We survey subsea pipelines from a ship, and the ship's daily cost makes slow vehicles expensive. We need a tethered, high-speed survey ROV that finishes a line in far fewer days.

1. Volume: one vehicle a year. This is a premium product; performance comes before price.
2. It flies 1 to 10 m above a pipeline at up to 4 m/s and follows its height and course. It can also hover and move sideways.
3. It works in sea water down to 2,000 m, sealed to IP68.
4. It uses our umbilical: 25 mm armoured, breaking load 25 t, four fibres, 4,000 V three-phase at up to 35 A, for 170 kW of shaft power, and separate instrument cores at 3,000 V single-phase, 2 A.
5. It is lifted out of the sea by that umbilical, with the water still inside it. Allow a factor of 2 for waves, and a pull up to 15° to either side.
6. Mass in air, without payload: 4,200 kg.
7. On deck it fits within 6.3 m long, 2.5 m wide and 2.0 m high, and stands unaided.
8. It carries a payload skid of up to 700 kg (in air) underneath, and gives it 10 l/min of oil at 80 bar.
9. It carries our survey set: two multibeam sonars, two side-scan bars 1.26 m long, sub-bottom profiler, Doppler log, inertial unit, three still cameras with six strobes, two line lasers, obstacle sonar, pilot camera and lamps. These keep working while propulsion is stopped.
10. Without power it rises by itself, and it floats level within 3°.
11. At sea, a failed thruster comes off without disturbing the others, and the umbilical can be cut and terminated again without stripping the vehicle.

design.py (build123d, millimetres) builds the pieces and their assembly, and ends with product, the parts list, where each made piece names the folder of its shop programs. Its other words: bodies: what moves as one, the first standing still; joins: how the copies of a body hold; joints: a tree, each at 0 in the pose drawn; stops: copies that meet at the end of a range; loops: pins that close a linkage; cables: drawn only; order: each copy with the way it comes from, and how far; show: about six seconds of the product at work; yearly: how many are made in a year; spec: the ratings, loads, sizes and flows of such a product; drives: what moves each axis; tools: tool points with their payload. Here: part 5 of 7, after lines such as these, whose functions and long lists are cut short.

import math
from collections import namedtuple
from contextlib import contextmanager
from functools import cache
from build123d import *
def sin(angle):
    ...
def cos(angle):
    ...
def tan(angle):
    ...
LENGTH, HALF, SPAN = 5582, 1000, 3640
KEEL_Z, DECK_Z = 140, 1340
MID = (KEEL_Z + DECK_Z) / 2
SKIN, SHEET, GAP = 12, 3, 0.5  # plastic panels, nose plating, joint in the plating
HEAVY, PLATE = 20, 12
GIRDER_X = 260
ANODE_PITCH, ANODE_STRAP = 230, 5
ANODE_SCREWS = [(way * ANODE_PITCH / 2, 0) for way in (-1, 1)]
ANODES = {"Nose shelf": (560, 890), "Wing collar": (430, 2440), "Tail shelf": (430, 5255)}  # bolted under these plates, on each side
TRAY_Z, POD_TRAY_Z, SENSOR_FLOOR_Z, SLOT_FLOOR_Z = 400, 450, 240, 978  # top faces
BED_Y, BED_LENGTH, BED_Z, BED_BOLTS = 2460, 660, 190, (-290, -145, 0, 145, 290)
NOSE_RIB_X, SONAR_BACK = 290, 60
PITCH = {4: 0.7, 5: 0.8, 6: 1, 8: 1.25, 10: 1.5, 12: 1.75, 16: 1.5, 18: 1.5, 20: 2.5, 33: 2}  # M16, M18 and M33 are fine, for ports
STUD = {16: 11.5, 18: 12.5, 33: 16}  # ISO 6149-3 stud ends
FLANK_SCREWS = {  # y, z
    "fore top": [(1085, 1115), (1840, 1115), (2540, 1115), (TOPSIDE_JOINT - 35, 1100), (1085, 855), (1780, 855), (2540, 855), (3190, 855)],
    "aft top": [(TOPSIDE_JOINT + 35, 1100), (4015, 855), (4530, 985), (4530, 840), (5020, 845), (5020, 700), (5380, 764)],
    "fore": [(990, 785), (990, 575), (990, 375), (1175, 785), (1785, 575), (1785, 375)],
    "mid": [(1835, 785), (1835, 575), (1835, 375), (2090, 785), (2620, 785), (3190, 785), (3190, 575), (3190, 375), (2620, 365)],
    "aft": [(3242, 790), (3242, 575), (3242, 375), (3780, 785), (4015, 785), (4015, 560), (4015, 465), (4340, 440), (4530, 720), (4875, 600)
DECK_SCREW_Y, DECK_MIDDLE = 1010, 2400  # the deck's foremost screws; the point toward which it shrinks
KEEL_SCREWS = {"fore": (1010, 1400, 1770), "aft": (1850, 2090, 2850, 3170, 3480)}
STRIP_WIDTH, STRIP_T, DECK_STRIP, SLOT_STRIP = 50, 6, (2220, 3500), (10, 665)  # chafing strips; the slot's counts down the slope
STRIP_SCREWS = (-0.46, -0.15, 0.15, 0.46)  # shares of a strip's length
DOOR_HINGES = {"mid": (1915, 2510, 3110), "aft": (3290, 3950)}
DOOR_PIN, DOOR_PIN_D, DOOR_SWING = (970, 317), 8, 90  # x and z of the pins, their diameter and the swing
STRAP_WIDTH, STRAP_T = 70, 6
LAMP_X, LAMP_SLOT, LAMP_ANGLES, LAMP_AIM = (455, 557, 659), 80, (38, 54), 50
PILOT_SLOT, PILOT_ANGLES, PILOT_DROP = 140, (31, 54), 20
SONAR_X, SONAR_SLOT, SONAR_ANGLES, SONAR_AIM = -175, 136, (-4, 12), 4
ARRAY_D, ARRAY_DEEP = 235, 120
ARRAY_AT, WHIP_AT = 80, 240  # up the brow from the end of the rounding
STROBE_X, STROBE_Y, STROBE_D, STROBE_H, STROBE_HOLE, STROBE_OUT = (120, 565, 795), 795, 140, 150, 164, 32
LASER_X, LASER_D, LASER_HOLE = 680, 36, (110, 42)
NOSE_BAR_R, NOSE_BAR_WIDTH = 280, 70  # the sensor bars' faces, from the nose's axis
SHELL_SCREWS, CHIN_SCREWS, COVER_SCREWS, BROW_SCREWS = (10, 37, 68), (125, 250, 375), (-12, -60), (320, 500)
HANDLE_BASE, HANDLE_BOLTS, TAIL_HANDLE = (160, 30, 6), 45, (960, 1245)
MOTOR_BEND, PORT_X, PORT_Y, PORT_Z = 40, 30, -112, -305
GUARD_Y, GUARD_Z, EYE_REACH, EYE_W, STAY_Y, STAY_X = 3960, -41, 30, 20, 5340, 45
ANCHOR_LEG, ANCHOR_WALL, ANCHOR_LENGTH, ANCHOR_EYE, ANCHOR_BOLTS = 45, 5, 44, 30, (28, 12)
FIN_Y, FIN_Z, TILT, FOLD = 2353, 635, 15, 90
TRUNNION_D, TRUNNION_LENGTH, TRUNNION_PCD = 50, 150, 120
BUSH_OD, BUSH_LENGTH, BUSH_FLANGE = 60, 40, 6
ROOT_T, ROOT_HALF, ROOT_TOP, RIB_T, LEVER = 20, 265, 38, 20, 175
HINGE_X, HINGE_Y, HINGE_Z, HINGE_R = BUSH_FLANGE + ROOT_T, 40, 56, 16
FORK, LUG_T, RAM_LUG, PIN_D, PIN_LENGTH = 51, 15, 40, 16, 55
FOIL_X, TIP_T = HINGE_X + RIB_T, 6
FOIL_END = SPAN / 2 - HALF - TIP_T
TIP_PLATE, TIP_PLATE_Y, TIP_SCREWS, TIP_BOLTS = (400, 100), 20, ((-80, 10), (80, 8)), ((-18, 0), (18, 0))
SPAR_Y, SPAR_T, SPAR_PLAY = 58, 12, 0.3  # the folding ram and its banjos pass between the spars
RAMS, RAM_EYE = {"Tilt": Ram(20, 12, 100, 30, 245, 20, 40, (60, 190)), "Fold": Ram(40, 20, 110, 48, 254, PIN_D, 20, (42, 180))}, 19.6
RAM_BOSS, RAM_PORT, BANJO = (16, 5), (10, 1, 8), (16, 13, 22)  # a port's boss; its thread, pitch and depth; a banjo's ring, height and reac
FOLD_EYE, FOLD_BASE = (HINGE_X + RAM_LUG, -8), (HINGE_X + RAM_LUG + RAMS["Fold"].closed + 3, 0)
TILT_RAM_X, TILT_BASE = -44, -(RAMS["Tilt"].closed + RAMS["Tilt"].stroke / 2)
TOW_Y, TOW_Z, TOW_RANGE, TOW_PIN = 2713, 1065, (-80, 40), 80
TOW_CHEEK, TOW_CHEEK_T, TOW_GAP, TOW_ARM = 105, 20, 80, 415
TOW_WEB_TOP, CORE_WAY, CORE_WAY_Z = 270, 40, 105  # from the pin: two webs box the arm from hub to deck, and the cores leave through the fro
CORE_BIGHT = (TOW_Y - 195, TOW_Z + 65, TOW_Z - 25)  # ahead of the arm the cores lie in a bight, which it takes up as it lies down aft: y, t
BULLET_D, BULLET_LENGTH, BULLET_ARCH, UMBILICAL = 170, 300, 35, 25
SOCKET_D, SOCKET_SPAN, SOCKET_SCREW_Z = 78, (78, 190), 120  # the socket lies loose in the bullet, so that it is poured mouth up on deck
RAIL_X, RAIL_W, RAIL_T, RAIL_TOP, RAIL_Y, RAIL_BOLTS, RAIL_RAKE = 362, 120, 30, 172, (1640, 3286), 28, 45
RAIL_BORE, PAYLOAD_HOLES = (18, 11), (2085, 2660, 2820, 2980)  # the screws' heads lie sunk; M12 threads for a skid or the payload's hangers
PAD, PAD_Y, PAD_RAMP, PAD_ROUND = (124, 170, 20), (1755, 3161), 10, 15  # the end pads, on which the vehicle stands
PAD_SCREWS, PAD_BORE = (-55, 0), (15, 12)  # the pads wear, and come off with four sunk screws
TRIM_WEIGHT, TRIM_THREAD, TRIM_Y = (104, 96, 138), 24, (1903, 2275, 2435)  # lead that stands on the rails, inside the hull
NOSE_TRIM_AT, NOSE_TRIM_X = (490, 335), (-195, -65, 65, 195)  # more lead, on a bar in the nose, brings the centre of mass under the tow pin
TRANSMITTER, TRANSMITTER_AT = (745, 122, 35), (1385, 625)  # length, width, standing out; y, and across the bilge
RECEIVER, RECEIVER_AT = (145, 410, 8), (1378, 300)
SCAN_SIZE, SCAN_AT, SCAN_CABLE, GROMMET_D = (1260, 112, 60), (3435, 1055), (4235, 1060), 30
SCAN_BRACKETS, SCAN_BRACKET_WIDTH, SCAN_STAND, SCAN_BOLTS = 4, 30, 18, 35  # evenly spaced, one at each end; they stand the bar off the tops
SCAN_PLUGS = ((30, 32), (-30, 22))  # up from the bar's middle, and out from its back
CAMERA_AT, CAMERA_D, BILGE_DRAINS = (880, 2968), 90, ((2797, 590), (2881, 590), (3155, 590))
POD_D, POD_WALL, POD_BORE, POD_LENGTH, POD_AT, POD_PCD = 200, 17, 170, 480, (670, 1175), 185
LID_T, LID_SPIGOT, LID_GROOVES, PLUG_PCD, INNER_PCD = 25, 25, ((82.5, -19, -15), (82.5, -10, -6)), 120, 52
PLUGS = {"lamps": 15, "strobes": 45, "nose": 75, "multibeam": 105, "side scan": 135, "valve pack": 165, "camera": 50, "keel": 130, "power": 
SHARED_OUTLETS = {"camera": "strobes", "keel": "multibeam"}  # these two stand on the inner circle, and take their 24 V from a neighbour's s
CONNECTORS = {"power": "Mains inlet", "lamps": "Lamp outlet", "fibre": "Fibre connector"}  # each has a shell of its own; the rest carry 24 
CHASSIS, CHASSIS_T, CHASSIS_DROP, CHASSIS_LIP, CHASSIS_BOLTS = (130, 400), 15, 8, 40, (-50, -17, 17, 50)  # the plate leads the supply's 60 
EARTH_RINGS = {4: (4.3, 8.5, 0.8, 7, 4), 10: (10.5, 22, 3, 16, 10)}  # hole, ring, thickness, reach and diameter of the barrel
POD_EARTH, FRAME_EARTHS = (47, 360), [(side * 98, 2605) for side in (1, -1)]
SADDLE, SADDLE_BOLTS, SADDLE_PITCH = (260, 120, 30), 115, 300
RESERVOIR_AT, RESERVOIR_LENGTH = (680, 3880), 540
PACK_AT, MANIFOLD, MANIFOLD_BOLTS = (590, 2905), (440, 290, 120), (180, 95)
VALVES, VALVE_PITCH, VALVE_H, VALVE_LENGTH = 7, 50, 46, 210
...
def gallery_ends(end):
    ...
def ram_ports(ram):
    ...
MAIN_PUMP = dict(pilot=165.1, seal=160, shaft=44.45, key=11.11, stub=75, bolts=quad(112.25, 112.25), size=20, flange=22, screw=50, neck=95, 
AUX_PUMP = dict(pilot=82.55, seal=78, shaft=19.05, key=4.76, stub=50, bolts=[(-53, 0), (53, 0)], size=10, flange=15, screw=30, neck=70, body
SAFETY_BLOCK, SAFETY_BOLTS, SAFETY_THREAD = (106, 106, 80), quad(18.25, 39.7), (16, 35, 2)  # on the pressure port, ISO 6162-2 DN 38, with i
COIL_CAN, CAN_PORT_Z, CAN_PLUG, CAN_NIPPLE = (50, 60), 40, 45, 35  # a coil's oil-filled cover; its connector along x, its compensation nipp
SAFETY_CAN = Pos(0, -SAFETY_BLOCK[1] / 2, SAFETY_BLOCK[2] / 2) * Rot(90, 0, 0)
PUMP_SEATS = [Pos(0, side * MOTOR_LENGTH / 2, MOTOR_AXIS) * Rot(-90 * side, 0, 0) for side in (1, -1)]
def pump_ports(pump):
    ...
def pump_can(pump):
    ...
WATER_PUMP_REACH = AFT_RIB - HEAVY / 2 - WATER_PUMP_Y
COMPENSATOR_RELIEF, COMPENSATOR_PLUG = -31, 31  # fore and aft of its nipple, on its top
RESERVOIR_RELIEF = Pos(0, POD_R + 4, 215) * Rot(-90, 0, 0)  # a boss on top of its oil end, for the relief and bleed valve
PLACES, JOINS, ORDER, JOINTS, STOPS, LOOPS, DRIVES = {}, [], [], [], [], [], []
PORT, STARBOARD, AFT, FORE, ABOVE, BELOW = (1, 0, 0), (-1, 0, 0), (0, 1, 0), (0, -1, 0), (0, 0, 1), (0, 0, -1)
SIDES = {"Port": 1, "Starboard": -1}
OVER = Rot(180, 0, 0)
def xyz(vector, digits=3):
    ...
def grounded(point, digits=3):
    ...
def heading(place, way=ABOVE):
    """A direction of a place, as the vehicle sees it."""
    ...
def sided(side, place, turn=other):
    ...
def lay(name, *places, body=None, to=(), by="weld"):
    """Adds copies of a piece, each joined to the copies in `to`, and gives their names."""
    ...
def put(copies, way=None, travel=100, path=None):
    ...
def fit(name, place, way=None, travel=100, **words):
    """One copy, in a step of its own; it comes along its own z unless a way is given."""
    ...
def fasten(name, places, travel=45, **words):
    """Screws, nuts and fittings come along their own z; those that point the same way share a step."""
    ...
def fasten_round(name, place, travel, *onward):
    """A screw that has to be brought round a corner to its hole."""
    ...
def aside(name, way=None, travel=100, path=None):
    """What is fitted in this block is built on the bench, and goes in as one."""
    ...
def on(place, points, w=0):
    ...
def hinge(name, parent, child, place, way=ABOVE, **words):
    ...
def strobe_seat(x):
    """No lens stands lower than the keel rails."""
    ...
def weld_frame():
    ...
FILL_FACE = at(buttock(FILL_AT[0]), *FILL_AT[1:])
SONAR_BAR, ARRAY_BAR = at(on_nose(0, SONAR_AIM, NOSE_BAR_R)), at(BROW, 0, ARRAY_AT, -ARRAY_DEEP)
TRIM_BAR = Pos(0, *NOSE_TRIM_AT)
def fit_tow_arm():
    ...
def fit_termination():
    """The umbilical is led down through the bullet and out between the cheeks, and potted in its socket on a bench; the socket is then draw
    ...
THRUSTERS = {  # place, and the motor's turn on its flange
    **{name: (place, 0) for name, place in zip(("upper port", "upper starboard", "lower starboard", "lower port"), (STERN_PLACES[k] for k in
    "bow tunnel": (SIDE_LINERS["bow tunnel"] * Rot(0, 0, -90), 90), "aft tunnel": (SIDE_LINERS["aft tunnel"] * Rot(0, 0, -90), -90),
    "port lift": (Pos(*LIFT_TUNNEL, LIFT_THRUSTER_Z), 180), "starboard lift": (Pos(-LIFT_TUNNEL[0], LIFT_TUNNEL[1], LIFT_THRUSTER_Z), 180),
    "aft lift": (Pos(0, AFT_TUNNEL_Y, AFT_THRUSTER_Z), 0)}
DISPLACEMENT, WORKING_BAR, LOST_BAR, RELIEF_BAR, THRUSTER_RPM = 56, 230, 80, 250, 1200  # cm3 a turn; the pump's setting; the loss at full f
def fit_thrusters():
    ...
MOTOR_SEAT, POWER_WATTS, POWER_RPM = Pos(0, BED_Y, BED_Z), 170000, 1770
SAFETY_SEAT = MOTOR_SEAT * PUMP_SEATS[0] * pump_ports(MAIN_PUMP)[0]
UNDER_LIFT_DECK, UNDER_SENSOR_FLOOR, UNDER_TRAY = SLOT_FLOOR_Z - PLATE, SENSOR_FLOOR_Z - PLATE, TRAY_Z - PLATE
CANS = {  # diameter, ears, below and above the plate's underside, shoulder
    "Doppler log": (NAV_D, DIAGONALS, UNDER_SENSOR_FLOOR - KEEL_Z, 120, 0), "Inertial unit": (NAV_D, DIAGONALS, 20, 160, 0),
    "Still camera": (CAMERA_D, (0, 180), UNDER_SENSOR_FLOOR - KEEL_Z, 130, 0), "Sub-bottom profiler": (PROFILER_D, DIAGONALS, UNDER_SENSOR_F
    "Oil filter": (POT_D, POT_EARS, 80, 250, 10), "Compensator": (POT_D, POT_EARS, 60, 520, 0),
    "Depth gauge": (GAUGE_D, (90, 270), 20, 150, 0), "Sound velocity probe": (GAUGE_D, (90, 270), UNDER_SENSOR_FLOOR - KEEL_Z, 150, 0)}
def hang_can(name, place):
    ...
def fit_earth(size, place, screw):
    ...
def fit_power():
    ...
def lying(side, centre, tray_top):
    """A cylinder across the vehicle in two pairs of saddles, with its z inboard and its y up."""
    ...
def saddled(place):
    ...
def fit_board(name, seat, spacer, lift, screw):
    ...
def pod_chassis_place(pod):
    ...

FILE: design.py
def fit_pod(name, side):
    pod = lying(side, POD_AT, POD_TRAY_Z)
    head, base = pod * Pos(0, 0, POD_HALF), pod * OVER * Pos(0, 0, POD_HALF)
    chassis = pod_chassis_place(pod)
    with saddled(pod), aside(name + " pod", ABOVE, 900):
        fit("Pod tube", pod)
        for lid, place, travel in (("Pod base", base, 40), ("Pod head", head, 450)):
            with aside(f"{name} {lid.lower()}", heading(place), travel):
                fit(lid, place)
                for _, z0, z1 in LID_GROOVES[::-1]:
                    fit("Lid O-ring", place * Pos(0, 0, (z0 + z1) / 2), heading(place, BELOW), 30)
                if lid == "Pod head":
                    for plug in reversed(PLUGS):
                        fasten(CONNECTORS.get(plug, "Bulkhead connector"), on(head, [plug_at(plug, side)], LID_T), 20)
                    fit("Pod chassis", chassis, heading(head, BELOW))
                    fasten("Cap screw M6x25", [head * Pos(x, y, -LID_SPIGOT - CHASSIS_T) * OVER for x, y in CHASSIS_SCREWS], 30)
                    for unit, (y, size, way) in POD_UNITS.items():
                        seat = chassis * (Pos(0, y) if way > 0 else Pos(0, y, -CHASSIS_T) * Rot(0, 180, 0))
                        fit(unit, seat)
                        fasten(f"Cap screw M4x{size[2] + 10}", on(seat, across(UNIT_SCREWS[unit], way), size[2]), size[2] + 15)
                    fit_board("Pod board", chassis * Pos(0, POD_BOARD_Y) * Rot(0, 0, 90), "Short spacer", POD_BOARD_LIFT, "Cap screw M4x20")
                    fit_earth(4, chassis * Pos(*POD_EARTH), "Cap screw M4x6")
            fasten("Cap screw M6x35", on(place, LID_SCREWS, LID_T))
        fasten("Port plug", [base * Pos(0, 0, LID_T)], 20)


def pack_top(side):
    return Pos(side * PACK_AT[0], PACK_AT[1], TRAY_Z + MANIFOLD[2])


def fit_valve_pack(name, side):
    top = pack_top(side)
    rams = [STATIONS[k][0] * side for k in RAM_STATIONS.values()]
    thrusters = [x for x, _ in STATIONS if x not in rams]
    spare = range(2 * BOW_STATION, 2 * BOW_STATION + 2) if side > 0 else ()  # the port pack keeps that station for the payload
    with aside(name + " valve pack", ABOVE, 1000):
        fit("Manifold", top)
        fasten("Gallery adapter", [top * end for end in gallery_ends(-side)], 25)
        fasten("Gallery plug", [top * end for end in gallery_ends(side)], 25)
        fasten("Port plug", [top * port for k, port in enumerate(WORK_PORTS) if k in spare], 20)
        fasten("Hose adapter", [top * port for k, port in enumerate(WORK_PORTS) if k not in spare], 20)
        fasten("Thruster valve", on(top, [(x, 0) for x in thrusters]), 60)
        fasten("Counterbalance plate", on(top, [(x, 0) for x in rams]), 60)
        fasten("Ram valve", on(top, [(x, 0) for x in rams], SANDWICH_H), 60)
        for screw, row, high in (("Cap screw M5x55", thrusters, VALVE_H), ("Cap screw M5x100", rams, SANDWICH_H + VALVE_H)):
            fasten(screw, on(top, [(x + u, v) for x in row for u, v in VALVE_BOLTS], high), high + 15)
        fit_board("Valve board", top, "Long spacer", BOARD_LIFT, "Cap screw M4x70")
        with aside(name + " hood", ABOVE, HOOD_OUTSIDE[2]):
            fit("Valve hood", top)
            fit("Hood O-ring", top * Pos(0, 0, HOOD_GROOVE[1] - 1.5), BELOW, 10)
        fasten("Cap screw M6x25", on(top, HOOD_SCREWS, HOOD_FLANGE))
        fasten("Bulkhead connector", [top * port for port in HOOD_PORTS], 20)
        for port, fitting in zip(HOOD_OIL[::side], ("Hose adapter", "Port plug")):  # compensation inboard
            fasten(fitting, [top * port], 20)
        fasten("Relief valve", [top * HOOD_BLEED], 20)
    fasten("Cap screw M10x30", [Pos(side * PACK_AT[0] + u, PACK_AT[1] + v, UNDER_TRAY) * OVER for u, v in quad(*MANIFOLD_BOLTS)])


def fit_anodes():
    for plate, underside in zip(ANODES, (NOSE_SHELF_Z - HEAVY, COLLAR_TOP - PLATE, MID - HEAVY / 2)):
        seats = both(Pos(*ANODES[plate], underside) * OVER)
        fasten("Anode", seats, 60)
        fasten("Bolt M8x16", [screw for seat in seats for screw in on(seat, ANODE_SCREWS, ANODE_STRAP)])


def fit_bays():
    for name, (x, y, _, _) in KEEL_UNITS.items():
        hang_can(name, Pos(x, y, UNDER_SENSOR_FLOOR))
    for name, side in SIDES.items():
        fit_pod(name.lower(), side)
        fit_valve_pack(name.lower(), side)
        hang_can("Still camera", Pos(side * CAMERA_AT[0], CAMERA_AT[1], UNDER_TRAY) * Rot(0, 0, 90))
        tank = lying(side, RESERVOIR_AT, TRAY_Z)
        with saddled(tank):
            put(lay("Reservoir", tank), path=[(0, 0, 450), (0, -67, 0), (0, 0, 450)])  # past the guard's bracket
        fasten("Relief valve", [tank * RESERVOIR_RELIEF], 20)
        for head, size, centre, reach in (("Multibeam transmitter", TRANSMITTER, TRANSMITTER_AT, TRANSMITTER_EARS), ("Multibeam receiver", RECEIVER, RECEIVER_AT, RECEIVER_EARS)):
            seat = sided(side, at(BILGE, *centre, -SONAR_BACK))
            fit(head, seat)
            fasten("Cap screw M8x20", on(seat, around(size, (0, 0), reach), 8))


# ---------------------------------------------------------------- fins
def fit_ram(side_name, kind, base, eye, pin_axis, anchor, worked, arm, speed, **way_in):
    """A cylinder between two pins; it closes the loop between two bodies, and drives their joint by its rod side's area on its shortest arm."""
    ram, joint, reach = RAMS[kind], f"{side_name} {kind.lower()}", (eye - base).length
    name, place = joint + " ram", Location(Plane(origin=base, x_dir=eye - base, z_dir=pin_axis))
    copies = lay(kind + " ram barrel", place, body=name + " barrel") + lay(kind + " ram rod", place * Pos(reach - ram.closed, 0, 0), body=name + " rod")
    with aside(name, **way_in):  # its hose ends go on at the bench
        put(copies)
        fasten("Banjo", [place * port for port in ram_ports(ram)], 15, body=name + " barrel")
    hinge(name + " swing", anchor, name + " barrel", place)
    JOINTS.append({"name": name + " stroke", "type": "slide", "on": name + " barrel", "moves": name + " rod", "at": grounded(eye), "axis": heading(place, PORT),
                   "range": [round(ram.closed - reach, 1), round(ram.closed + ram.stroke - reach, 1)]})
    LOOPS.append({"between": [name + " rod", worked], "at": grounded(eye), "axis": heading(place)})
    rated, peak = (round(bar / 10 * math.pi / 4 * (ram.bore**2 - ram.rod**2) * arm / 1000, -1) for bar in (WORKING_BAR, RELIEF_BAR))
    DRIVES.append({"joint": joint, "by": copies, "rated": rated, "peak": peak, "speed": speed, "brake": True})  # the counterbalance valves hold it; there is no friction brake


def fit_circlip(size, face, body):
    """A circlip in its groove, whose near wall lies at the face."""
    fit(f"Circlip {size}", face * OVER * Pos(0, 0, 0.05), travel=8, body=body)


def fit_fin_pin(middle, body, past=15):
    head = middle * Pos(0, 0, FORK / 2)
    fit("Fin pin", head, travel=PIN_LENGTH + past, body=body)
    fit_circlip(PIN_D, head * Pos(0, 0, -FORK - 0.5), body)


def fork(middle):
    return [middle * Pos(0, 0, way * (FORK - LUG_T) / 2) for way in (-1, 1)]


def fit_fin(name, side):
    root, fin = name + " root", name + " fin"
    here = Pos(side * HALF, FIN_Y, FIN_Z) * Rot(0, 0, 90 - 90 * side)
    face, out, inward = here * at(buttock(0)), (side, 0, 0), (-side, 0, 0)
    knuckles = [here * Pos(HINGE_X, way * HINGE_Y, HINGE_Z) for way in (-1, 1)]
    eye, base = here * at(station(0), *FOLD_EYE), here * at(station(0), *FOLD_BASE) * Rot(0, 0, 180)
    lever, post = face * Pos(0, -LEVER), face * Pos(side * TILT_BASE, -LEVER)
    with aside(name + " trunnion", out, 200):
        trunnion = fit("Trunnion", face)
        fit("Fin plate", face)
        fasten("Sunk screw M10x25", on(face, ring(TRUNNION_PCD, DIAGONALS)))
        for bush, seat in (("Fin bush", face), ("Inner fin bush", face * Pos(0, 0, -TRUNNION_LENGTH) * OVER)):
            fit(bush, seat, travel=50, to=[trunnion], by="press")
    fasten("Sunk screw M10x25", on(face, FIN_PLATE_SCREWS))
    with aside(name + " root", out, 200):
        plate = fit("Root plate", face * Pos(0, 0, BUSH_FLANGE), body=root)
        shaft = fit("Fin shaft", face, inward, body=root, to=[plate])  # welded from both faces, and ground flush
        fit("Lever post", lever, inward, body=root, to=[plate])
        put(lay("Root lug", *[lug for knuckle in knuckles for lug in fork(knuckle * at(station(0)))], body=root, to=[shaft]), ABOVE)  # all lugs are bevelled and welded through
        put(lay("Ram lug", *fork(eye), body=root, to=[shaft]), out)
    fit_circlip(TRUNNION_D, face * Pos(0, 0, CLIP_Z), root)
    hinge(name + " tilt", "hull", root, here, out, range=[-TILT, TILT])
    put(lay("Ram post", post), path=[Vector(inward) * 20, (0, 0, -300)])
    for screw in RAM_POST_SCREWS:
        fasten_round("Sunk screw M8x20", post * screw, 40, (0, 0, -400))
    ends = [(place * Pos(0, 0, TILT_RAM_X)).position for place in (post, lever)]
    fit_ram(name, "Tilt", *ends, inward, "hull", root, LEVER * cos(TILT), 20, path=[Vector(inward) * 30, (0, 0, -300)])
    for place, body in ((post, None), (lever, root)):
        fit_circlip(RAMS["Tilt"].pin, place * Pos(0, 0, SPIGOT_CLIP), body)
    with aside(name + " spar", out, 100):
        rib = fit("Fin rib", at(buttock(side * (HALF + HINGE_X + RIB_T / 2)), FIN_Y, FIN_Z), body=fin)
        for knuckle in knuckles:
            lug = fit("Fin lug", knuckle * at(station(0)), ABOVE, body=fin, to=[rib])
            fit("Hinge bush", knuckle * at(station(HEAVY / 2)), travel=30, body=fin, to=[lug], by="press")
        spars = [fit("Fin spar", here * at(station(way * SPAR_Y)), out, body=fin, to=[rib]) for way in (-1, 1)]
        bridge = fit("Spar bridge", face * Pos(0, 0, FOLD_BASE[0] + RAM_LUG + HEAVY), ABOVE, body=fin, to=spars)
        fit("Spar end", face * Pos(0, 0, FOIL_END), ABOVE, body=fin, to=spars)
        put(lay("Ram lug", *fork(base), body=fin, to=[bridge]), ABOVE)
    for way, knuckle in zip((-1, 1), knuckles):
        fit_fin_pin(knuckle * Rot(-90 * way, 0, 0), root)
    hinge(name + " fold", root, fin, here * Pos(HINGE_X, 0, HINGE_Z), FORE, range=[0, FOLD])
    fit_ram(name, "Fold", base.position, eye.position, FORE, fin, root, RAM_LUG, 15, way=ABOVE)
    fit_fin_pin(eye, root, SPAR_Y)
    fit_fin_pin(base, fin, SPAR_Y)
    foil = Pos(side * HALF, FIN_Y, FIN_Z) * Rot(0, 90 - 90 * side, 0)  # the starboard fin is turned over
    with aside(name + " foil", out, FOIL_END):  # it slides off the spars, and leaves the ram in the open
        upper = fit("Upper fin shell", foil, body=fin)
        fit("Lower fin shell", foil, heading(foil, BELOW), body=fin, to=[upper], by="glue")
    tip = foil * at(buttock(FOIL_END + TIP_T))
    fit("Tip plate", tip, body=fin)
    fasten("Sunk screw M8x20", on(tip, TIP_BOLTS), body=fin)
    fasten("Sunk screw M5x16", on(tip, [(y, way * z) for y, z in TIP_SCREWS for way in (-1, 1)]), body=fin)


# ---------------------------------------------------------------- buoyancy and skin
def float_copies(name):
    """(piece, its place, its side) for each copy of a float."""
    f = FLOATS[name]
    if f.tie_x in (0, WELL_X):
        return [(name, Pos((side - 1) * f.tie_x, 0, 0), side) for side in (SIDES.values() if f.tie_x else [1])]
    return [(f"{prefix} {name.lower()}", UPSIDE_DOWN if f.base == HUNG else Location(), side) for prefix, side in SIDES.items()]


def fit_floats():
    for name, f in FLOATS.items():
        for piece, place, side in float_copies(name):
            fit(piece, place, travel=800)
            seats = [sided(-side, UPSIDE_DOWN * Pos(point)) if f.base == HUNG else sided(side, Pos(point)) for point in tie_seats(name)]
            for seat, rod in zip(seats, f.rods):
                fit(f"Tie rod M12x{rod}", seat * Pos(0, 0, TIE_TOP), travel=800)
            fasten("Wide washer M12", seats, 300)
            fasten("Lock nut M12", [seat * Pos(0, 0, 3) for seat in seats], 300)


def fit_panel(name, place, screws, screw="Sunk screw M8x25"):
    fit(name, place)
    fasten(screw, on(place, screws))


def fit_pair(name, plane, screws, screw="Sunk screw M8x25"):
    fit_panel("Port " + name, at(plane), screws, screw)
    fit_panel("Starboard " + name, other(at(plane)), across(screws), screw)


def across(points, side=-1):
    return [(side * u, v) for u, v in points]


def fit_flanks():
    for part in ("fore", "mid", "aft"):
        fit_pair(part + " flank", FLANK, FLANK_SCREWS[part])
    for part in ("fore", "aft"):
        fit_pair(part + " topside", FLANK, FLANK_SCREWS[part + " top"], "Painted screw M8x25")


def fit_handle(place, wall, screw):
    with aside(f"handle {len(PLACES.get('Handle', [])) + 1}", heading(place)):
        base = fit("Handle base", place)
        fit("Handle", place, to=[base])
    fasten(screw, [place * foot * Pos(0, 0, HANDLE_BASE[2]) for foot in HANDLE_FEET])
    fasten("Lock nut M6", [place * foot * Pos(0, 0, -wall) * OVER for foot in HANDLE_FEET], 20)


def fit_anchor(name, side):
    anchor = sided(side, ANCHORS[name], flipped)
    feet = [anchor * foot for foot in ANCHOR_FEET]
    fasten("Anchor sleeve", [foot * Pos(0, 0, -ANCHOR_WALL - SKIN) for foot in feet], 30)
    fit("Stay anchor", anchor, heading(anchor, AFT))
    fasten("Cap screw M6x35", feet)


def fit_whips(name, places, wall):
    fasten(name, places)
    fasten("Lock nut M8", [place * Pos(0, 0, -wall) * OVER for place in places], 30)


def fit_tail_skin():
    slide = lambda place: [Vector(heading(place, FORE)) * 420, Vector(heading(place)) * 60]  # these panels slide down the slope, under the thrusters
    for name, side in SIDES.items():
        bottom = sided(-side, UPSIDE_DOWN * at(TAIL))
        put(lay(name + " tail corner", bottom), path=slide(bottom))
        with aside(name.lower() + " tail bottom", path=slide(bottom)):
            fit(name + " tail bottom", bottom)
            fit_handle(bottom * Pos(-side * TAIL_HANDLE[0], TAIL_HANDLE[1]) * Rot(0, 0, 90), SKIN, "Button screw M6x30")
        fasten("Sunk screw M8x25", on(bottom, across(TAIL_WING_SCREWS, -side)))
    with aside("tail deck", path=slide(at(TAIL))):
        fit("Tail deck", at(TAIL))
        fit_whips("Tail whip", on(at(TAIL), pairs([WHIP_HOLE])), SKIN)
    fasten("Button screw M8x25", on(at(TAIL), TAIL_DECK_SCREWS))
    for name in ANCHORS:
        for side in SIDES.values():
            fit_anchor(name, side)
    fit("Tunnel trim", at(TAIL, *TAIL_TUNNEL))
    fasten("Tapping screw", on(at(TAIL, *TAIL_TUNNEL), TRIM_SCREWS, TRIM_T))
    put(lay("Tail belly", at(UNDERTAIL)), path=[UNDERTAIL.z_dir * 30, UNDERTAIL.y_dir * -200, Vector(BELOW) * 600])
    fasten("Sunk screw M8x25", on(at(UNDERTAIL), TAIL_CENTRE_SCREWS))


def fit_door(side_name, part):
    """A bilge door gets its hinges on the bench. With its screws out it swings down, while the vehicle hangs or stands on trestles."""
    side, door = SIDES[side_name], f"{side_name.lower()} {part} door"
    place, pins = sided(side, at(BILGE)), [sided(side, at(station(y), *DOOR_PIN), flipped) for y in DOOR_HINGES[part]]
    with aside(door, BELOW, 300):
        sheet = fit(f"{side_name} {part} bilge", place, body=door)
        for pin in pins:
            leaves = lay("Door leaf", pin, body=door) + lay("Flank leaf", pin)
            put(leaves, heading(place, BELOW), 60)
        fasten("Sunk screw M6x25", on(place, across(DOOR_LEAF_SCREWS[part], side)), body=door)
    fasten("Sunk screw M6x35", [sided(side, screw) for screw in on(at(FLANK), FLANK_LEAF_SCREWS[part])])
    undone = {}
    for k, seat in enumerate(on(place, across(DOOR_SCREWS[part], side)), 1):
        name, turns = f"{door} screw {k}", 25 / PITCH[8]
        screws = fasten("Sunk screw M8x25", [seat], body=name)
        JOINTS.append({"name": name, "type": "screw", "on": "hull", "moves": name, "at": grounded(seat.position), "axis": heading(seat), "pitch": PITCH[8], "range": [0, 360 * turns], "comes_out": True})
        undone[name] = 360 * turns
    hinge(door, "hull", door, pins[0], range=[0, DOOR_SWING], after=undone, holds_by=[screws[0], sheet])
    STOPS.append({"joint": door, "at": DOOR_SWING, "between": leaves})


def fit_skin():
    fit_tail_skin()
    for part, rows in KEEL_SCREWS.items():
        fit_panel(part.capitalize() + " keel", at(KEEL), over_girders(rows))
    fit("Deck", at(DECK), travel=600)
    fasten("Button screw M8x25", both(at(DECK, GIRDER_X, DECK_SCREW_Y), *on(at(SHOULDER), SHOULDER_SCREWS)))
    fit_pair("fore bilge", BILGE, FORE_BILGE_SCREWS)
    for side_name in SIDES:
        for part in DOOR_HINGES:
            fit_door(side_name, part)
    for name, (place, length, _) in STRIPS.items():
        for strip in both(place * Pos(0, 0, STRIP_T)):
            fit(name, strip)
            fasten("Sunk screw M6x30" if name == "Deck strip" else "Tapping screw", on(strip, [(share * length, 0) for share in STRIP_SCREWS]))


# ---------------------------------------------------------------- nose
HEADS = {  # diameter, length, rounding, and its window's diameter and rise
    "Lamp": (74, 128, 3, 58, 3), "Strobe": (STROBE_D, STROBE_H, 4, 112, 6), "Line laser": (LASER_D, STROBE_H, 2, 24, 1),
    "Pilot camera": (125, 190, 8, 90, 30), "Obstacle sonar": (120, 210, 22, 0, 0), "Positioning array": (ARRAY_D, ARRAY_DEEP + 50, 4, 215, 14)}
LAMP_SEATS = [at(on_nose(side * x, LAMP_AIM, NOSE_BAR_R)) for side in SIDES.values() for x in LAMP_X]

PILOT_SEAT, SONAR_SEAT = at(on_nose(0, LAMP_AIM, NOSE_BAR_R), v=-PILOT_DROP), SONAR_BAR * Pos(SONAR_X, 0)


def fit_heads(name, seats, round_by=()):
    _, length, _, window, _ = HEADS[name]
    for seat in seats:
        put(lay(name, seat) + (lay(name + " window", seat * Pos(0, 0, length)) if window else []), heading(seat), 200)
        fasten_round("Bolt M10x30", seat * Pos(0, 0, -PLATE) * OVER, 35, *round_by)


def fit_nose_lights():
    fit_heads("Lamp", LAMP_SEATS)
    fit_heads("Strobe", [strobe_seat(side * x) for side in SIDES.values() for x in STROBE_X])
    fit_heads("Line laser", [strobe_seat(side * LASER_X) for side in SIDES.values()], [(0, -250, 0), (0, 0, -600)])


def fit_nose_trim():
    """This lead stays aboard with any payload; it is reached with the nose shell off."""
    seats = [TRIM_BAR * Pos(x, 0) * OVER for x in NOSE_TRIM_X]
    put(lay("Trim weight", *seats), ABOVE, 900)
    fasten("Cap screw M10x40", [seat * Pos(0, 0, HEAVY) for seat in seats])


def fit_nose():
    with aside("nose shell", BELOW, 700):
        shell = fit("Nose shell", Location())
        keel = fit("Nose keel", at(KEEL, w=-SHEET / 2), to=[shell])
        for name, side in SIDES.items():
            out = heading(sided(side, at(CHEEK)))
            bilge = fit("Nose bilge", sided(side, at(BILGE, w=-SHEET / 2), flipped), BELOW, to=[shell, keel])
            fit(name + " lower cheek", Location(), out, to=[shell, bilge])
            fit("Seam strap", sided(side, at(IN_CHEEK, w=-STRAP_T / 2), flipped), ABOVE, 300)
            fasten("Rivet 5x9", [sided(side, place) for place in on(at(CHEEK), SEAM_RIVETS)], 20)
        for place in NOSE_HANDLES:
            fit_handle(place, SHEET, "Button screw M6x20")
    fasten("Button screw M6x16", both(*SHELL_RING, *SHELL_RIB_SCREWS))
    fit_heads("Pilot camera", [PILOT_SEAT])
    with aside("nose cover", heading(at(BROW)), 600):
        cover = fit("Nose cover", Location())
        for name, side in SIDES.items():
            shoulder = fit("Nose shoulder", sided(side, at(SHOULDER, w=-SHEET / 2), flipped), ABOVE, to=[cover])
            fit(name + " upper cheek", Location(), heading(sided(side, at(CHEEK))), to=[cover, shoulder])
            fit(name + " band", Location(), FORE)
            fasten("Rivet 5x6", [place * Pos(0, 0, SHEET) for place in BAND_RIVETS[name + " band"]], 20)
        fit_whips("Nose whip", [at(BROW, 0, WHIP_AT)], SHEET)
    fasten("Button screw M6x16", both(*COVER_RING, *COVER_RIB_SCREWS))
    fasten("Button screw M5x10", both(*on(at(CHEEK), SEAM_SCREWS)))
    fit_heads("Obstacle sonar", [SONAR_SEAT], round_by=[(0, 500, 0), (0, 0, 700)])  # its screw goes in where the brow will lie
    fit_heads("Positioning array", [ARRAY_BAR], round_by=[(0, 280, 0), (0, 0, 500)])
    fit_panel("Brow", at(BROW), pairs([(NOSE_RIB_X, v) for v in BROW_SCREWS]), "Painted screw M6x25")


# ---------------------------------------------------------------- guards, side-scan bars, keel rails
def fit_rod(name, anchor, top_axis, side):
    low, high = RODS[name]
    along = (high - low).normalized()
    eyes = [Location(Plane(origin=point, x_dir=along * way, z_dir=axis)) for point, way, axis in ((low, 1, heading(anchor * EYE_SEAT)), (high, -1, top_axis))]
    rod = sided(side, Location(Plane(origin=(low + high) / 2, z_dir=along)))
    with aside(f"{name.lower()} {len(PLACES.get(name, [])) + 1}", Vector(heading(sided(side, eyes[0]))) + Vector(heading(sided(side, eyes[1]))), 100):
        fit(name, rod)
        for eye in eyes:
            place = sided(side, eye, flipped)
            fit("Stay eye", place, heading(place, STARBOARD), 30)
    fasten("Bolt M8x35", [sided(side, eyes[0] * Pos(0, 0, EYE_W / 2))], 40)
    fasten("Lock nut M8", [sided(side, eyes[0] * Pos(0, 0, -EYE_W / 2 - ANCHOR_WALL) * OVER)], 12)
    fasten("Cap screw M8x40", [sided(side, eyes[1] * Pos(0, 0, EYE_W / 2))])


def fit_side_scan(name, side):
    fit("Grommet", sided(side, at(FLANK, *SCAN_CABLE)), travel=30, to=[name + " aft topside-1"], by="press")
    brackets = [sided(side, at(station(SCAN_AT[0] + u), HALF, SCAN_AT[1]), flipped) for u in SCAN_ROW]
    put(lay("Scan bracket", *brackets), (side, 0, 0))
    fasten("Sunk screw M8x40", [bracket * screw for bracket in brackets for screw in BRACKET_SCREWS], 70)
    fit(name + " side scan", sided(side, at(FLANK, *SCAN_AT, SCAN_STAND)))
    fasten("Cap screw M8x25", [bracket * HANGER_SCREW for bracket in brackets])


def fit_rail(name, side):
    """A keel rail goes up with its pads and its lead; the lead is changed later through the bilge door."""
    rail = at(KEEL, -side * RAIL_X, 0, KEEL_Z - RAIL_TOP + RAIL_T)
    with aside(name.lower() + " keel rail", BELOW, 300):
        fit("Keel rail", rail)
        for y in PAD_Y:
            pad = rail * Pos(0, y, PAD[2])
            fit("Rail pad", pad)
            fasten("Cap screw M8x25", on(pad, PAD_HOLES, -PAD_BORE[1]))
        weights = [(0, y) for y in TRIM_Y]
        put(lay("Trim weight", *on(rail, weights, -RAIL_T)), ABOVE)
        fasten("Cap screw M10x40", on(rail, weights, -RAIL_BORE[1]))
    fasten("Cap screw M10x40", on(rail, RAIL_SCREWS, -RAIL_BORE[1]), 80)


def fit_outside():
    for name, side in SIDES.items():
        fit_rod("Guard rod", ANCHORS["guard"], PORT, side)
        fit_rod("Stay rod", ANCHORS["stay"], (cos(STAY_ANGLE), 0, sin(STAY_ANGLE)), side)
        fit_side_scan(name, side)
        fit_rail(name, side)


weld_frame()
fit_anodes()
fit_tow_arm()
fit_thrusters()
fit_power()
fit_bays()
fit_flanks()
for side_name, side_sign in SIDES.items():
    fit_fin(side_name.lower(), side_sign)
fit_nose_lights()
fit_nose_trim()
fit_floats()
fit_skin()
fit_nose()
fit_outside()
fit_termination()


CABLES = []
SUCTION, TRUNK, MAIN, CASE_DRAIN, HOSE, DRAIN, COMPENSATION, PILOT_HOSE, LEAD, WIRE = 64, 46, 36, 28, 20, 10, 6, 5, 10, 3
TOOL_SUCTION = 28  # DN 19
FEED_PITCH = 5  # between the two 2.5 mm2 cores from a pod's supply to its board
HIGH, LOW = (TRAY_Z + MANIFOLD[2] - deep for deep in WORK_DEEP)
FORE_PORTS, AFT_PORTS = (PACK_AT[1] + way * (MANIFOLD[1] / 2 + 30) for way in (-1, 1))
HOOD_X, HOOD_Y, HOOD_Z = HOOD_OUTSIDE[0] / 2, PACK_AT[1] + HOOD_PORTS[0].position.Y, TRAY_Z + MANIFOLD[2] + HOOD_PORT_Z
TANK_END, TANK_Y, TANK_Z = RESERVOIR_AT[0] - RESERVOIR_LENGTH / 2, RESERVOIR_AT[1], TRAY_Z + SADDLE[1]


def run(d, points, side=1, finish="black rubber", bodies=None):
    """Straight legs through the points, bent at 3.3 diameters; `bodies` names what carries a point, if not the hull."""
    points = [Vector(p.position if isinstance(p, Location) else p) for p in points]
    points = [Vector(side * p.X, p.Y, p.Z) for p in points]
    legs = [(b - a).normalized() for a, b in zip(points, points[1:])]
    carrier = lambda k: (bodies or {}).get(k, "hull")
    through = [[carrier(0), grounded(points[0], 1), xyz(legs[0])]]
    for k, (into, onward) in enumerate(zip(legs, legs[1:]), 1):
        half = into.get_angle(onward) / 2
        back = max(3.3 * d * tan(half), d / 2)
        bend = [(points[k] - into * back, into), (points[k] + onward * back, onward)]
        if half > 25:
            bend.insert(1, (points[k] + (onward - into).normalized() * 3.3 * d * (1 / cos(half) - 1), (into + onward).normalized()))
        through += [[carrier(k), grounded(point, 1), xyz(way)] for point, way in bend]
    CABLES.append({"d": d, "finish": finish, "through": [*through, [carrier(len(legs)), grounded(points[-1], 1), xyz(legs[-1])]]})


def station_x(k):
    return PACK_AT[0] + STATIONS[k][0]


def elbow(thruster, k):
    """A thruster motor's working ports (k = -1, 1) and its drain (0)."""
    place, clock = THRUSTERS[thruster]
    return (place * Rot(0, 0, clock) * Pos(k * PORT_X, PORT_Y, PORT_Z)).position


def upper_first(thruster):
    return sorted((elbow(thruster, port) for port in (-1, 1)), key=lambda point: -point.Z)


def hose_stern(side):
    for thruster, k, lane, levels, drain_z in (("upper port", 5, 368, (800, 770), 840), ("lower port", 3, 335, (710, 680), 640)):
        x = station_x(k)
        for z, level_z, port, lag in zip((HIGH, LOW), levels, (1, -1), (0, 30)):
            end = elbow(thruster, port)
            run(HOSE, [(x, AFT_PORTS, z), (x, 3330, z), (lane, 3700, z), (lane, 4400 + lag, z), (lane, 4600 + lag, level_z), (lane, 4880, level_z), (end.X, end.Y, level_z), end], side)
        end, z = elbow(thruster, 0), TANK_Z + (drain_z - MID) / 10
        run(DRAIN, [end, (end.X, end.Y, drain_z), (end.X, 4980, drain_z), (300, 4900, drain_z), (300, 4630, drain_z), (300, 4430, z), (300, TANK_Y + 60, z), (TANK_END, TANK_Y + 60, z)], side)


def hose_tunnels():
    for start, z, turn in zip(upper_first("aft tunnel"), (LOW, HIGH), (3815, 3785)):
        run(HOSE, [start, (start.X, turn, start.Z), (start.X, turn, z), (start.X, 3560, z), (station_x(1), 3330, z), (station_x(1), AFT_PORTS, z)])
    start = elbow("aft tunnel", 0)
    run(DRAIN, [start, (start.X, 3725, MID), (360, 3770, MID), (360, TANK_Y - 60, 680), (360, TANK_Y - 60, 560), (TANK_END, TANK_Y - 60, 560)])
    for port, z in ((-1, HIGH), (1, LOW)):
        start = elbow("aft lift", port)
        run(HOSE, [start, (start.X, 4130, start.Z), (-82, 4030, z), (-82, 3700, z), (-330, 3600, z), (-station_x(1), 3330, z), (-station_x(1), AFT_PORTS, z)])
    start = elbow("aft lift", 0)
    run(DRAIN, [start, (0, 4130, start.Z), (-82, 4040, TANK_Z + 60), (-82, TANK_Y, TANK_Z + 60), (12 - TANK_END, TANK_Y, TANK_Z + 60)])
    for start, z in zip(upper_first("bow tunnel"), (HIGH, LOW)):
        run(HOSE, [start, (start.X, 1800, start.Z), (start.X, 2100, z), (start.X, 2380, z), (-station_x(BOW_STATION), 2600, z), (-station_x(BOW_STATION), FORE_PORTS, z)])
    start = elbow("bow tunnel", 0)
    run(DRAIN, [start, (start.X, 1800, MID), (-335, 2050, 540), (-335, 2500, 540), (-300, 2640, 540)])
    for side in SIDES.values():
        for port, z in ((-1, HIGH), (1, LOW)):
            start = elbow("port lift", port)
            run(HOSE, [start, (start.X, 2400, start.Z), (station_x(4), 2620, z), (station_x(4), FORE_PORTS, z)], side)
        start = elbow("port lift", 0)
        run(DRAIN, [start, (start.X, 2360, start.Z), (start.X, 2460, 540), (300, 2640, 540), (300, 3100, 540), (300, 3260, 415), (300, TANK_Y, 415), (355, TANK_Y, 415), (390, TANK_Y, 440), (TANK_END, TANK_Y, 440)], side)


def hose_fin(name, side):
    ram, (fold, tilt) = RAMS["Tilt"], map(station_x, RAM_STATIONS.values())
    ring_off = lambda ram: ram.tube / 2 + RAM_BOSS[1] + BANJO[1] / 2  # from a ram's axis to its banjos' tails, which point along its rod
    for z, port, lane, lift in zip((HIGH, LOW), ram.ports[::-1], (885, 865), (0, -24)):
        y, x, z_ram = FIN_Y + TILT_BASE + port + BANJO[2], HALF + TILT_RAM_X - ring_off(ram), FIN_Z - LEVER
        run(DRAIN, [(tilt, FORE_PORTS, z), (tilt, 2640, z), (lane, 2450, z), (lane + 20, y + 85, z_ram + lift), (x, y + 25, z_ram), (x, y, z_ram)], side, bodies=dict.fromkeys((4, 5), name + " tilt ram barrel"))
    ram = RAMS["Fold"]
    lane, fall = FIN_Y - ring_off(ram), FOLD_EYE[1] / (FOLD_BASE[0] - FOLD_EYE[0])
    for z, port, way, over in zip((HIGH, LOW), ram.ports, (1, -1), ([(98, 24), (135, 10), (205, 11)], [(90, 14)])):  # through the hollow shaft, over the ram's eye, and along its barrel
        y, tail = FIN_Y + 3 * way, [(HALF + FOLD_BASE[0] - reach, lane, FIN_Z + fall * reach) for reach in (port + BANJO[2] + 12, port + BANJO[2])]
        points = [(fold, FORE_PORTS, z), (fold, 2675 + 15 * way, z), (fold + 30, 2640, 575 + 8 * way), (700, y, FIN_Z), (HALF + 28, y, FIN_Z), (HALF + 48, y, FIN_Z + 22), (HALF + 70, y, FIN_Z + 24),
                  *[(HALF + x, lane, FIN_Z + rise) for x, rise in over], *tail]
        run(PILOT_HOSE, points, side, bodies={4: name + " root", 5: name + " root", 6: name + " fin", 7: name + " fin", **dict.fromkeys(range(8, len(points)), name + " fold ram barrel")})


def hose_supply():
    """The rear filter takes the pump's pressure, the front one the return, which goes on through the cooler to the pump; the reservoirs make up.
    Their relief valves let out the air at filling, and the oil that full reservoirs can't take as it warms."""
    gallery_x, z, low = PACK_AT[0] - MANIFOLD[0] / 2 - 35, TRAY_Z + MANIFOLD[2] - GALLERY_DEEP, 345
    pressure, suction = (SAFETY_SEAT * Pos(0, 0, SAFETY_BLOCK[2])).position, (MOTOR_SEAT * PUMP_SEATS[0] * pump_ports(MAIN_PUMP)[1]).position
    header, return_y = (COOLER[0] - COOLER_HEADER) / 2, POT_Y[0] - POT_D / 2
    run(TRUNK, [pressure, (pressure.X, 3420, pressure.Z), (82, 3600, low), (82, 3845, low), (44, POT_Y[1] - 44, low)])
    run(TRUNK, [(0, return_y, low), (0, 3700, low), (100, 3500, 425), (header, 3400, COOLER_TOP)])
    run(SUCTION, [(-header, 3590, COOLER_TOP), (suction.X - 60, 3480, suction.Z + 10), (suction.X, 3330, suction.Z), suction])
    run(MAIN, [(pressure.X + SAFETY_BLOCK[0] / 2, pressure.Y - 40, pressure.Z), (header - 15, pressure.Y - 10, pressure.Z), (header, 3400, 330)])  # the relief's tank line
    for side, back_z in ((1, z), (-1, z + 42)):
        y = PACK_AT[1] + GALLERY_Y
        run(MAIN, [(40, POT_Y[1] - 34, back_z), (82, 3880, back_z), (82, 3620, back_z), (side * 200, 3380, back_z), *([(-200, 3150, z)] if side < 0 else []), (side * 200, y, z), (side * gallery_x, y, z)])
        y = PACK_AT[1] - GALLERY_Y
        run(MAIN, [(gallery_x, y, z), (162, y, z), (162, 3380, z), (22, 3560, z), (22, return_y, z)], side)
    run(MAIN, [(-TANK_END + 12, TANK_Y - 2, TANK_Z), (TANK_END - 12, TANK_Y - 2, TANK_Z)])
    run(MAIN, [(82, TANK_Y - 2, TANK_Z), (82, 3700, 492), (suction.X, 3450, 492), (suction.X, 3330, suction.Z + SUCTION / 2)])
    run(CASE_DRAIN, [(95, 3150, 550), (95, 3200, 600), (200, 3280, 600), (185, 3355, 490), (185, 3620, 490), (230, 3740, 580), (245, TANK_Y - 25, 580), (TANK_END, TANK_Y - 30, 580)])  # the main pump's own
    inlet, outlet = ((MOTOR_SEAT * PUMP_SEATS[1] * port).position for port in pump_ports(AUX_PUMP)[::-1])
    run(TOOL_SUCTION, [(suction.X - SUCTION / 2, 3320, suction.Z), (-190, 3270, 365), (-228, 3060, 365), (-220, 1795, inlet.Z), (inlet.X, 1795, inlet.Z), inlet])
    run(DRAIN, [(-AUX_PUMP["body"] / 2, 1950, 430), (-235, 1950, 560), (-235, 2700, 560), (-300, 2800, 560), (-300, 3100, 560), (-300, 3260, 440), (-285, 3400, 440), (-285, TANK_Y - 60, 440), (-TANK_END, TANK_Y - 60, 470)])  # the tool pump's case drain
    y = coupling(0).Y  # the payload takes its oil at the port fill panel, and gives it back to the return filter
    run(DRAIN, [outlet, (outlet.X, 1840, outlet.Z), (228, 1840, outlet.Z), (228, 2900, 380), (205, 3180, 380), (240, y - 100, 380), (240, y, FILL_AT[2]), coupling(0)])
    run(16, [coupling(1), (200, coupling(1).Y, FILL_AT[2]), (22, 3640, z)])
    run(DRAIN, [coupling(2), (RESERVOIR_AT[0], *tuple(coupling(2))[1:]), (RESERVOIR_AT[0], 3700, TANK_Z), (RESERVOIR_AT[0], TANK_Y - POD_R, TANK_Z)], -1)


def hose_water():
    """The water pump runs whenever the main pump does, on a tee from the starboard pack's mains."""
    motor_y, motor_z, mains = WATER_PUMP_Y - WATER_MOTOR / 2, VOLUTE_Z + VOLUTE[1] + WATER_MOTOR / 2, TRAY_Z + MANIFOLD[2] - GALLERY_DEEP - MAIN / 2
    run(WATER_D, [(-WATER_X, WATER_PUMP_Y + WATER_PUMP_REACH, WATER_Z), (-WATER_X, COOLER_Y - COOLER[1] / 2 - WATER_SPIGOT, WATER_Z)])
    for x, main_x in ((-WATER_X - 12, -200), (-WATER_X + 12, -162)):
        run(DRAIN, [(x, motor_y, motor_z), (x, motor_y - 60, motor_z), (main_x, motor_y - 60, mains)])


def coupling(k):
    return (FILL_FACE * Pos(FILL_X[k], 0, -FILL_TAIL)).position


COIL_CANS = {"Safety block": SAFETY_SEAT * SAFETY_CAN, "Main pump": MOTOR_SEAT * PUMP_SEATS[0] * pump_can(MAIN_PUMP), "Tool pump": MOTOR_SEAT * PUMP_SEATS[1] * pump_can(AUX_PUMP)}


def to_can(name, end):
    """The last leg of a lead to a coil cover's connector (CAN_PLUG), or of a line to its nipple (-CAN_NIPPLE)."""
    return [COIL_CANS[name] * Pos(x, 0, CAN_PORT_Z) for x in (end + math.copysign(45, end), end)]


def hose_compensation():
    """The port compensators, linked, serve the two boxes; to starboard the front one serves the motor, the rear one the valve hoods and the three coil covers.
    Each circuit is filled at a panel, until the relief valves on its compensators and hoods have let the air out."""
    x, (fore, aft), (box_y, box_length) = POT_X[2], POT_Y, BOXES["Transformer"]
    top, down_y = UNDER_TRAY + CANS["Compensator"][3] + 25, 3243
    over = lambda side: [(side * x, fore, top), (side * x, fore, 1010), (side * x, 3300, 1010), (side * x, down_y, 900)]
    run(COMPENSATION, [*over(1), (x, down_y, 760), (x, box_y + box_length / 2, 760)])
    run(COMPENSATION, [(x, aft - POT_D / 2, 800), (x, fore + POT_D / 2, 800)])
    run(COMPENSATION, [(100, box_y - box_length / 2, 760), (100, BOXES["Junction box"][0] + BOXES["Junction box"][1] / 2, 760)])
    run(COMPENSATION, [*over(-1), (-x, down_y, 500), (-x, BED_Y + MOTOR_LENGTH / 2, 500)])
    y = PACK_AT[1] + HOOD_OIL[0].position.Y
    hood = [(185, y, 630), (PACK_AT[0] - HOOD_X - 90, y, HOOD_Z), (PACK_AT[0] - HOOD_X - 30, y, HOOD_Z)]
    run(COMPENSATION, [(x, aft, top), (x, aft, 1030), (185, 3290, 1030), (185, down_y, 900), (185, down_y, 630), *hood], -1)
    run(COMPENSATION, [(-185, down_y, 660), (185, down_y, 660), (185, 3150, 630), *hood])
    for name, way in (("Safety block", [(-10, down_y, 660), (-10, 3310, 540)]), ("Main pump", [(185, 3150, 630)]), ("Tool pump", [(-185, 3050, 630), (-220, 2900, 575), (-220, 1970, 575)])):
        run(COMPENSATION, [*way, *to_can(name, -CAN_NIPPLE)])
    for side, k, way in ((1, 2, [(242, 3690), (x, fore - POT_D / 2)]), (-1, 0, [(242, 3690), (x, fore - POT_D / 2)]), (-1, 1, [(242, aft), (x + POT_D / 2, aft)])):
        y, z = coupling(k).Y, 345 + 10 * (k == 1)
        run(COMPENSATION, [coupling(k), (242, y, FILL_AT[2]), (242, y, z), *[(*point, z) for point in way]], side)


def wire_oil():
    """From the port valve pack: the unloading valve with the pressure sensor, and the tool pump's coil; from the starboard one the main pump's. From each: the bus to its reservoir and two compensators."""
    x, top = PACK_AT[0] - HOOD_X - 40, UNDER_TRAY + CANS["Compensator"][3] + 25
    inboard = (x, HOOD_Y, HOOD_Z)
    run(6, [inboard, (215, HOOD_Y, HOOD_Z), (160, 3150, 540), (160, 3310, 540), *to_can("Safety block", CAN_PLUG)])
    run(6, [inboard, (235, HOOD_Y, HOOD_Z), (235, 1970, HOOD_Z), *to_can("Tool pump", CAN_PLUG)])
    run(6, [(-x, HOOD_Y, HOOD_Z), (-215, HOOD_Y, HOOD_Z), *to_can("Main pump", CAN_PLUG)])
    for side in SIDES.values():
        splice = (350, TANK_Y + 40, 500)
        run(6, [inboard, (310, HOOD_Y, HOOD_Z), (310, 3150, HOOD_Z), (310, 3300, 480), (310, 3680, 480), splice, (TANK_END, TANK_Y + 40, 500)], side)
        for y, down_y in zip(POT_Y, (3870, 3985)):
            run(6, [splice, (280, down_y, 600), (226, down_y, 640), (226, down_y, top + 30), (POT_X[2], y + COMPENSATOR_PLUG, top + 30), (POT_X[2], y + COMPENSATOR_PLUG, top)], side)


def pod_plug(name):
    return (lying(1, POD_AT, POD_TRAY_Z) * Pos(*plug_at(name), POD_HALF + LID_T + 40)).position


def to_head(name, seat, way=-1):
    """The last leg of a lead, into the side of a lamp's or sensor's neck."""
    neck = 0.4 * HEADS[name][0]
    return [seat * Pos(0, way * (neck + 90), 24), seat * Pos(0, way * neck, 24)]


def wire_nose(side):
    plug = pod_plug("lamps")
    splice = (400, 420, 600)
    run(LEAD, [plug, (200, plug.Y, plug.Z), (200, 420, 600), splice], side)
    for seat in LAMP_SEATS[:3]:
        run(8, [splice, (seat.position.X, 420, 600), *to_head("Lamp", seat)], side)
    plug = pod_plug("strobes")
    splice = (380, 600, plug.Z)
    run(LEAD, [plug, (180, plug.Y, plug.Z), (180, 800, plug.Z), splice], side)
    for name, x in (*(("Strobe", x) for x in STROBE_X), ("Line laser", LASER_X)):
        near, end = to_head(name, strobe_seat(x), 1)
        run(8, [splice, (x, near.position.Y, plug.Z), near, end], side)
    plug = pod_plug("nose")
    splice = (side * 150, 600, plug.Z)
    run(LEAD, [plug, (150, plug.Y, plug.Z), (150, 600, plug.Z)], side)
    for name, seat, way in (("Pilot camera", PILOT_SEAT, -1), ("Positioning array", ARRAY_BAR, 1)) if side > 0 else (("Obstacle sonar", SONAR_SEAT, -1),):
        run(8, [splice, *to_head(name, seat, way)])

def wire_hull(side):
    def aft_from(name, lane, z=656):  # under the bow tunnel, then over the motor
        plug = pod_plug(name)
        return [plug, (lane, plug.Y, plug.Z), (lane, 1340, 495), (lane, 1760, 495), (lane, 1950, z)]

    for name, lane, high, box in (("power", 190, 656, "Transformer"), ("fibre", 160, 672, "Junction box")):
        y, z = BOXES[box][0] - 60, UNDER_LIFT_DECK - 190
        run(LEAD, [*aft_from(name, lane, high), (lane, y - 120, high), (241, y, high), (241, y, z), (BOX_WIDTH / 2 + 15, y, z)], side)
    hood_x = HOOD_X + 40
    run(LEAD, [*aft_from("valve pack", 175), (175, HOOD_Y - 125, 640), (225, HOOD_Y, HOOD_Z), (PACK_AT[0] - hood_x, HOOD_Y, HOOD_Z)], side)
    y, z = SCAN_CABLE
    run(LEAD, [*aft_from("side scan", 208, 640), (208, 3150, 640), (208, 3290, 500), (208, 3620, 500), (236, 3730, 600), (236, 3950, 760), (200, 4020, 830), (200, 4170, 830), (400, y - 10, 830), (900, y, z),
               (HALF + 12, y, z)], side, "orange rubber")
    for v, w in SCAN_PLUGS:
        end = SCAN_AT[0] + SCAN_SIZE[0] / 2 + 70
        run(6, [(HALF + 12, y, z), (HALF + 40, y, z), (HALF + SCAN_STAND + w, end + 30, SCAN_AT[1] + v), (HALF + SCAN_STAND + w, end, SCAN_AT[1] + v)], side, "orange rubber")
    plug = pod_plug("multibeam")
    splice = (315, 1380, 500)
    run(LEAD, [plug, (315, plug.Y, plug.Z), splice], side)
    for centre in (RECEIVER_AT, TRANSMITTER_AT):
        run(LEAD, [splice, *(at(BILGE, *centre, -SONAR_BACK - rise) for rise in (170, 26))], side)
    plug = pod_plug("keel")
    run(LEAD, [plug, (330, plug.Y, plug.Z)], side)
    for name in ("Doppler log", "Still camera", "Depth gauge") if side > 0 else ("Inertial unit", "Sub-bottom profiler", "Sound velocity probe"):
        x, y = KEEL_UNITS[name][:2]
        run(8, [(side * 330, plug.Y, plug.Z), (side * 130, plug.Y, plug.Z - 20), (x, y, 480), (x, y, UNDER_SENSOR_FLOOR + CANS[name][3] + 25)] if y > NAV_Y else
            [(side * 330, plug.Y, plug.Z), (x, y, plug.Z), (x, y, UNDER_SENSOR_FLOOR + CANS[name][3] + 25)])
    run(8, [*aft_from("camera", 145, 592), (145, 2600, 592), (260, 2715, 592), (780, 2715, 592), (CAMERA_AT[0], 2790, 630), (*CAMERA_AT, 630), (*CAMERA_AT, UNDER_TRAY + CANS["Still camera"][3] + 25)], side)
    run(6, [(PACK_AT[0] + hood_x, HOOD_Y, HOOD_Z), (CAMERA_AT[0], HOOD_Y, HOOD_Z), (900, 2500, 530), (HALF + TILT_RAM_X, 2120, 530), (HALF + TILT_RAM_X, 2120, FIN_Z - LEVER + RAMS["Tilt"].tube / 2)], side,
        bodies={4: ("port" if side > 0 else "starboard") + " tilt ram barrel"})


def wire_inside(side):
    top, pod = pack_top(side), lying(side, POD_AT, POD_TRAY_Z)
    board = BOARD_LIFT + BOARD_T + 6
    rams, plug_y = [STATIONS[k][0] for k in RAM_STATIONS.values()], HOOD_Y - PACK_AT[1]

    def from_plug(way, y, finish):  # over a ram valve's coil, and down to a terminal at the board's end
        legs = ((HOOD_INSIDE[0] / 2, plug_y, HOOD_PORT_Z), (116, plug_y, HOOD_PORT_Z), (BOARD[0] / 2 + 20, y, board), (BOARD[0] / 2, y, board))
        run(WIRE, [top * Pos(way * u, v, w) for u, v, w in legs], finish=finish)

    for way in (-1, 1):
        from_plug(way, 0, "red plastic")
        for k, (x, _) in enumerate(STATIONS):
            terminal = TERMINAL_PITCH * (k - VALVES // 2)
            onward = [(x - math.copysign(18, x), 90, SANDWICH_H + VALVE_H / 2)] if x in rams else [(x, 90, 54), (x, 90, VALVE_H / 2 + 18)]
            run(WIRE, [top * Pos(u, way * v, w) for u, v, w in ((terminal, BOARD[1] / 2, board), (terminal, 90, board), *onward)], finish="blue plastic")
    from_plug(1, SENSOR_TERMINAL, "blue plastic")
    for y in (*PUMP_TERMINALS, SENSOR_TERMINAL) if side > 0 else PUMP_TERMINALS[:1]:
        from_plug(-1, y, "blue plastic")
    chassis = pod_chassis_place(pod)
    board, board_end = POD_BOARD_LIFT + BOARD_T + 6, POD_BOARD_Y + BOARD[0] / 2
    plugs = {name: pod * Pos(*plug_at(name, side), POD_HALF - LID_SPIGOT) for name in PLUGS}
    pins, clear = Pos(0, 0, LID_SPIGOT + LID_T - STUD[16]), Pos(0, 0, -25)  # a connector's tails start deep in the lid
    (supply_fore, supply_aft), (_, mux_aft), (_, switch_aft) = ((y - size[1] / 2, y + size[1] / 2) for y, size, _ in POD_UNITS.values())
    beside_plate, below = CHASSIS[0] / 2 + 6, -CHASSIS_T - 12
    on_chassis = lambda *points: [chassis * Pos(point) for point in points]
    power, fibre, earth = plugs.pop("power"), plugs.pop("fibre"), chassis * Pos(*POD_EARTH) * Pos(12, 0, 2)
    run(WIRE, [power * pins, power * clear, *on_chassis((-side * 20, supply_aft, -CHASSIS_T - 32))], finish="brown plastic")
    run(WIRE, [power * clear, *on_chassis((-side * beside_plate, 368, below), (-side * beside_plate, 340, 12), (-side * beside_plate, 80, 12), (-side * 45, 80, 12))], finish="brown plastic")
    run(WIRE, [*on_chassis((-side * 20, switch_aft, 22), (-side * 20, switch_aft + 15, 22), (-side * 20, switch_aft + 25, 55), (-side * 20, 340, 55)), plugs["lamps"] * clear, plugs["lamps"] * pins], finish="brown plastic")
    run(WIRE, [earth, earth * Pos(13, 0), earth * Pos(13, 8, below - 6), power * clear], finish="green plastic")
    run(WIRE, [fibre * pins, fibre * clear, *on_chassis((side * 54, 368, below - 5), (side * 54, mux_aft + 15, below - 5), (side * 20, mux_aft + 15, below - 5), (side * 20, mux_aft, below - 5))], finish="yellow plastic")
    splice = chassis * Pos(0, 360, 45)  # the multiplexer's data pairs part here, one bundle to each plug
    run(WIRE, [*on_chassis((side * 45, 100, below), (side * beside_plate, 100, below), (side * beside_plate, 100, 22), (side * 40, 330, 45)), splice], finish="blue plastic")
    for plug in plugs.values():
        run(2, [splice, plug * clear], finish="blue plastic")
    gap, board_fore = (mux_aft + supply_fore) / 2, POD_BOARD_Y - BOARD[0] / 2
    for x, y, u, way, lag, colour in ((20, supply_fore, 0, 1, 0, "red"), (20, supply_fore, 0, 1, FEED_PITCH, "black"), (-20, mux_aft, -26, -1, 0, "red")):  # round the plate's edge, to the board's front terminals
        run(WIRE, on_chassis((x - lag, y, below), (x - lag, gap - lag, below), (way * beside_plate, gap - lag, below), (way * beside_plate, 120 - lag, board), (u - lag, 120 - lag, board), (u - lag, board_fore, board)),
            finish=colour + " plastic")
    run(WIRE, on_chassis((-30, switch_aft, board), (-30, board_fore, board)), finish="red plastic")
    outlets = [name for name in plugs if name not in SHARED_OUTLETS][::side]
    for name, plug in plugs.items():
        u = OUTLET_PITCH * (outlets.index(SHARED_OUTLETS.get(name, name)) - 2.5)
        run(WIRE, [chassis * Pos(u, board_end, board), chassis * Pos(u, board_end + 20, board), plug * Pos(0, 0, -20), plug * pins], finish="red plastic")


def wire_supply():
    box_y, box_length = BOXES["Junction box"]
    mouth = TOW_Z + TOW_ARM + SOCKET_SPAN[0]
    run(UMBILICAL, [(0, TOW_Y, TOW_Z + TOW_ARM + BULLET_LENGTH + 500), (0, TOW_Y, mouth)], finish="steel", bodies={0: "tow arm", 1: "tow arm"})
    way_z, (bight_y, high, low) = TOW_Z + CORE_WAY_Z, CORE_BIGHT
    for x, d, finish in zip(CORE_X, (12, 8, 6), ("orange rubber", "red rubber", "yellow rubber")):  # the motor's cores, the instruments' and the fibres, down between the arm's webs
        run(d, [(x / 4, TOW_Y, mouth), (x / 4, TOW_Y, way_z), (x / 4, CORE_Y - 8, way_z), (x / 2, bight_y, high), (x / 2, bight_y, low), (x, CORE_Y, low), (x, CORE_Y, UNDER_LIFT_DECK + CORE_PLUG[1])],
            finish=finish, bodies=dict.fromkeys(range(3), "tow arm"))
    terminal_z = BED_Z + MOTOR_AXIS + MOTOR_D / 2 + 20
    run(HOSE, [(0, box_y - box_length / 2, 725), (0, 2520, 725), (0, 2520, terminal_z)], finish="orange rubber")
    for x, y in FRAME_EARTHS:
        way, z = math.copysign(1, x), SLOT_FLOOR_Z + EARTH_RINGS[10][4] / 2
        run(4, [(x, y + 28, z), (x, y + 50, z), (way * 62, y + 50, z), (way * 62, CORE_Y, z + 6), (way * 62, CORE_Y, UNDER_LIFT_DECK)], finish="green plastic")
    run(12, [(0, box_y + box_length / 2, 800), (0, BOXES["Transformer"][0] - BOXES["Transformer"][1] / 2, 800)], finish="red rubber")


wire_supply()
hose_supply()
hose_water()
hose_compensation()
wire_oil()
hose_tunnels()
for side_name, side_sign in SIDES.items():
    hose_stern(side_sign)
    hose_fin(side_name.lower(), side_sign)
    wire_nose(side_sign)
    wire_hull(side_sign)
    wire_inside(side_sign)
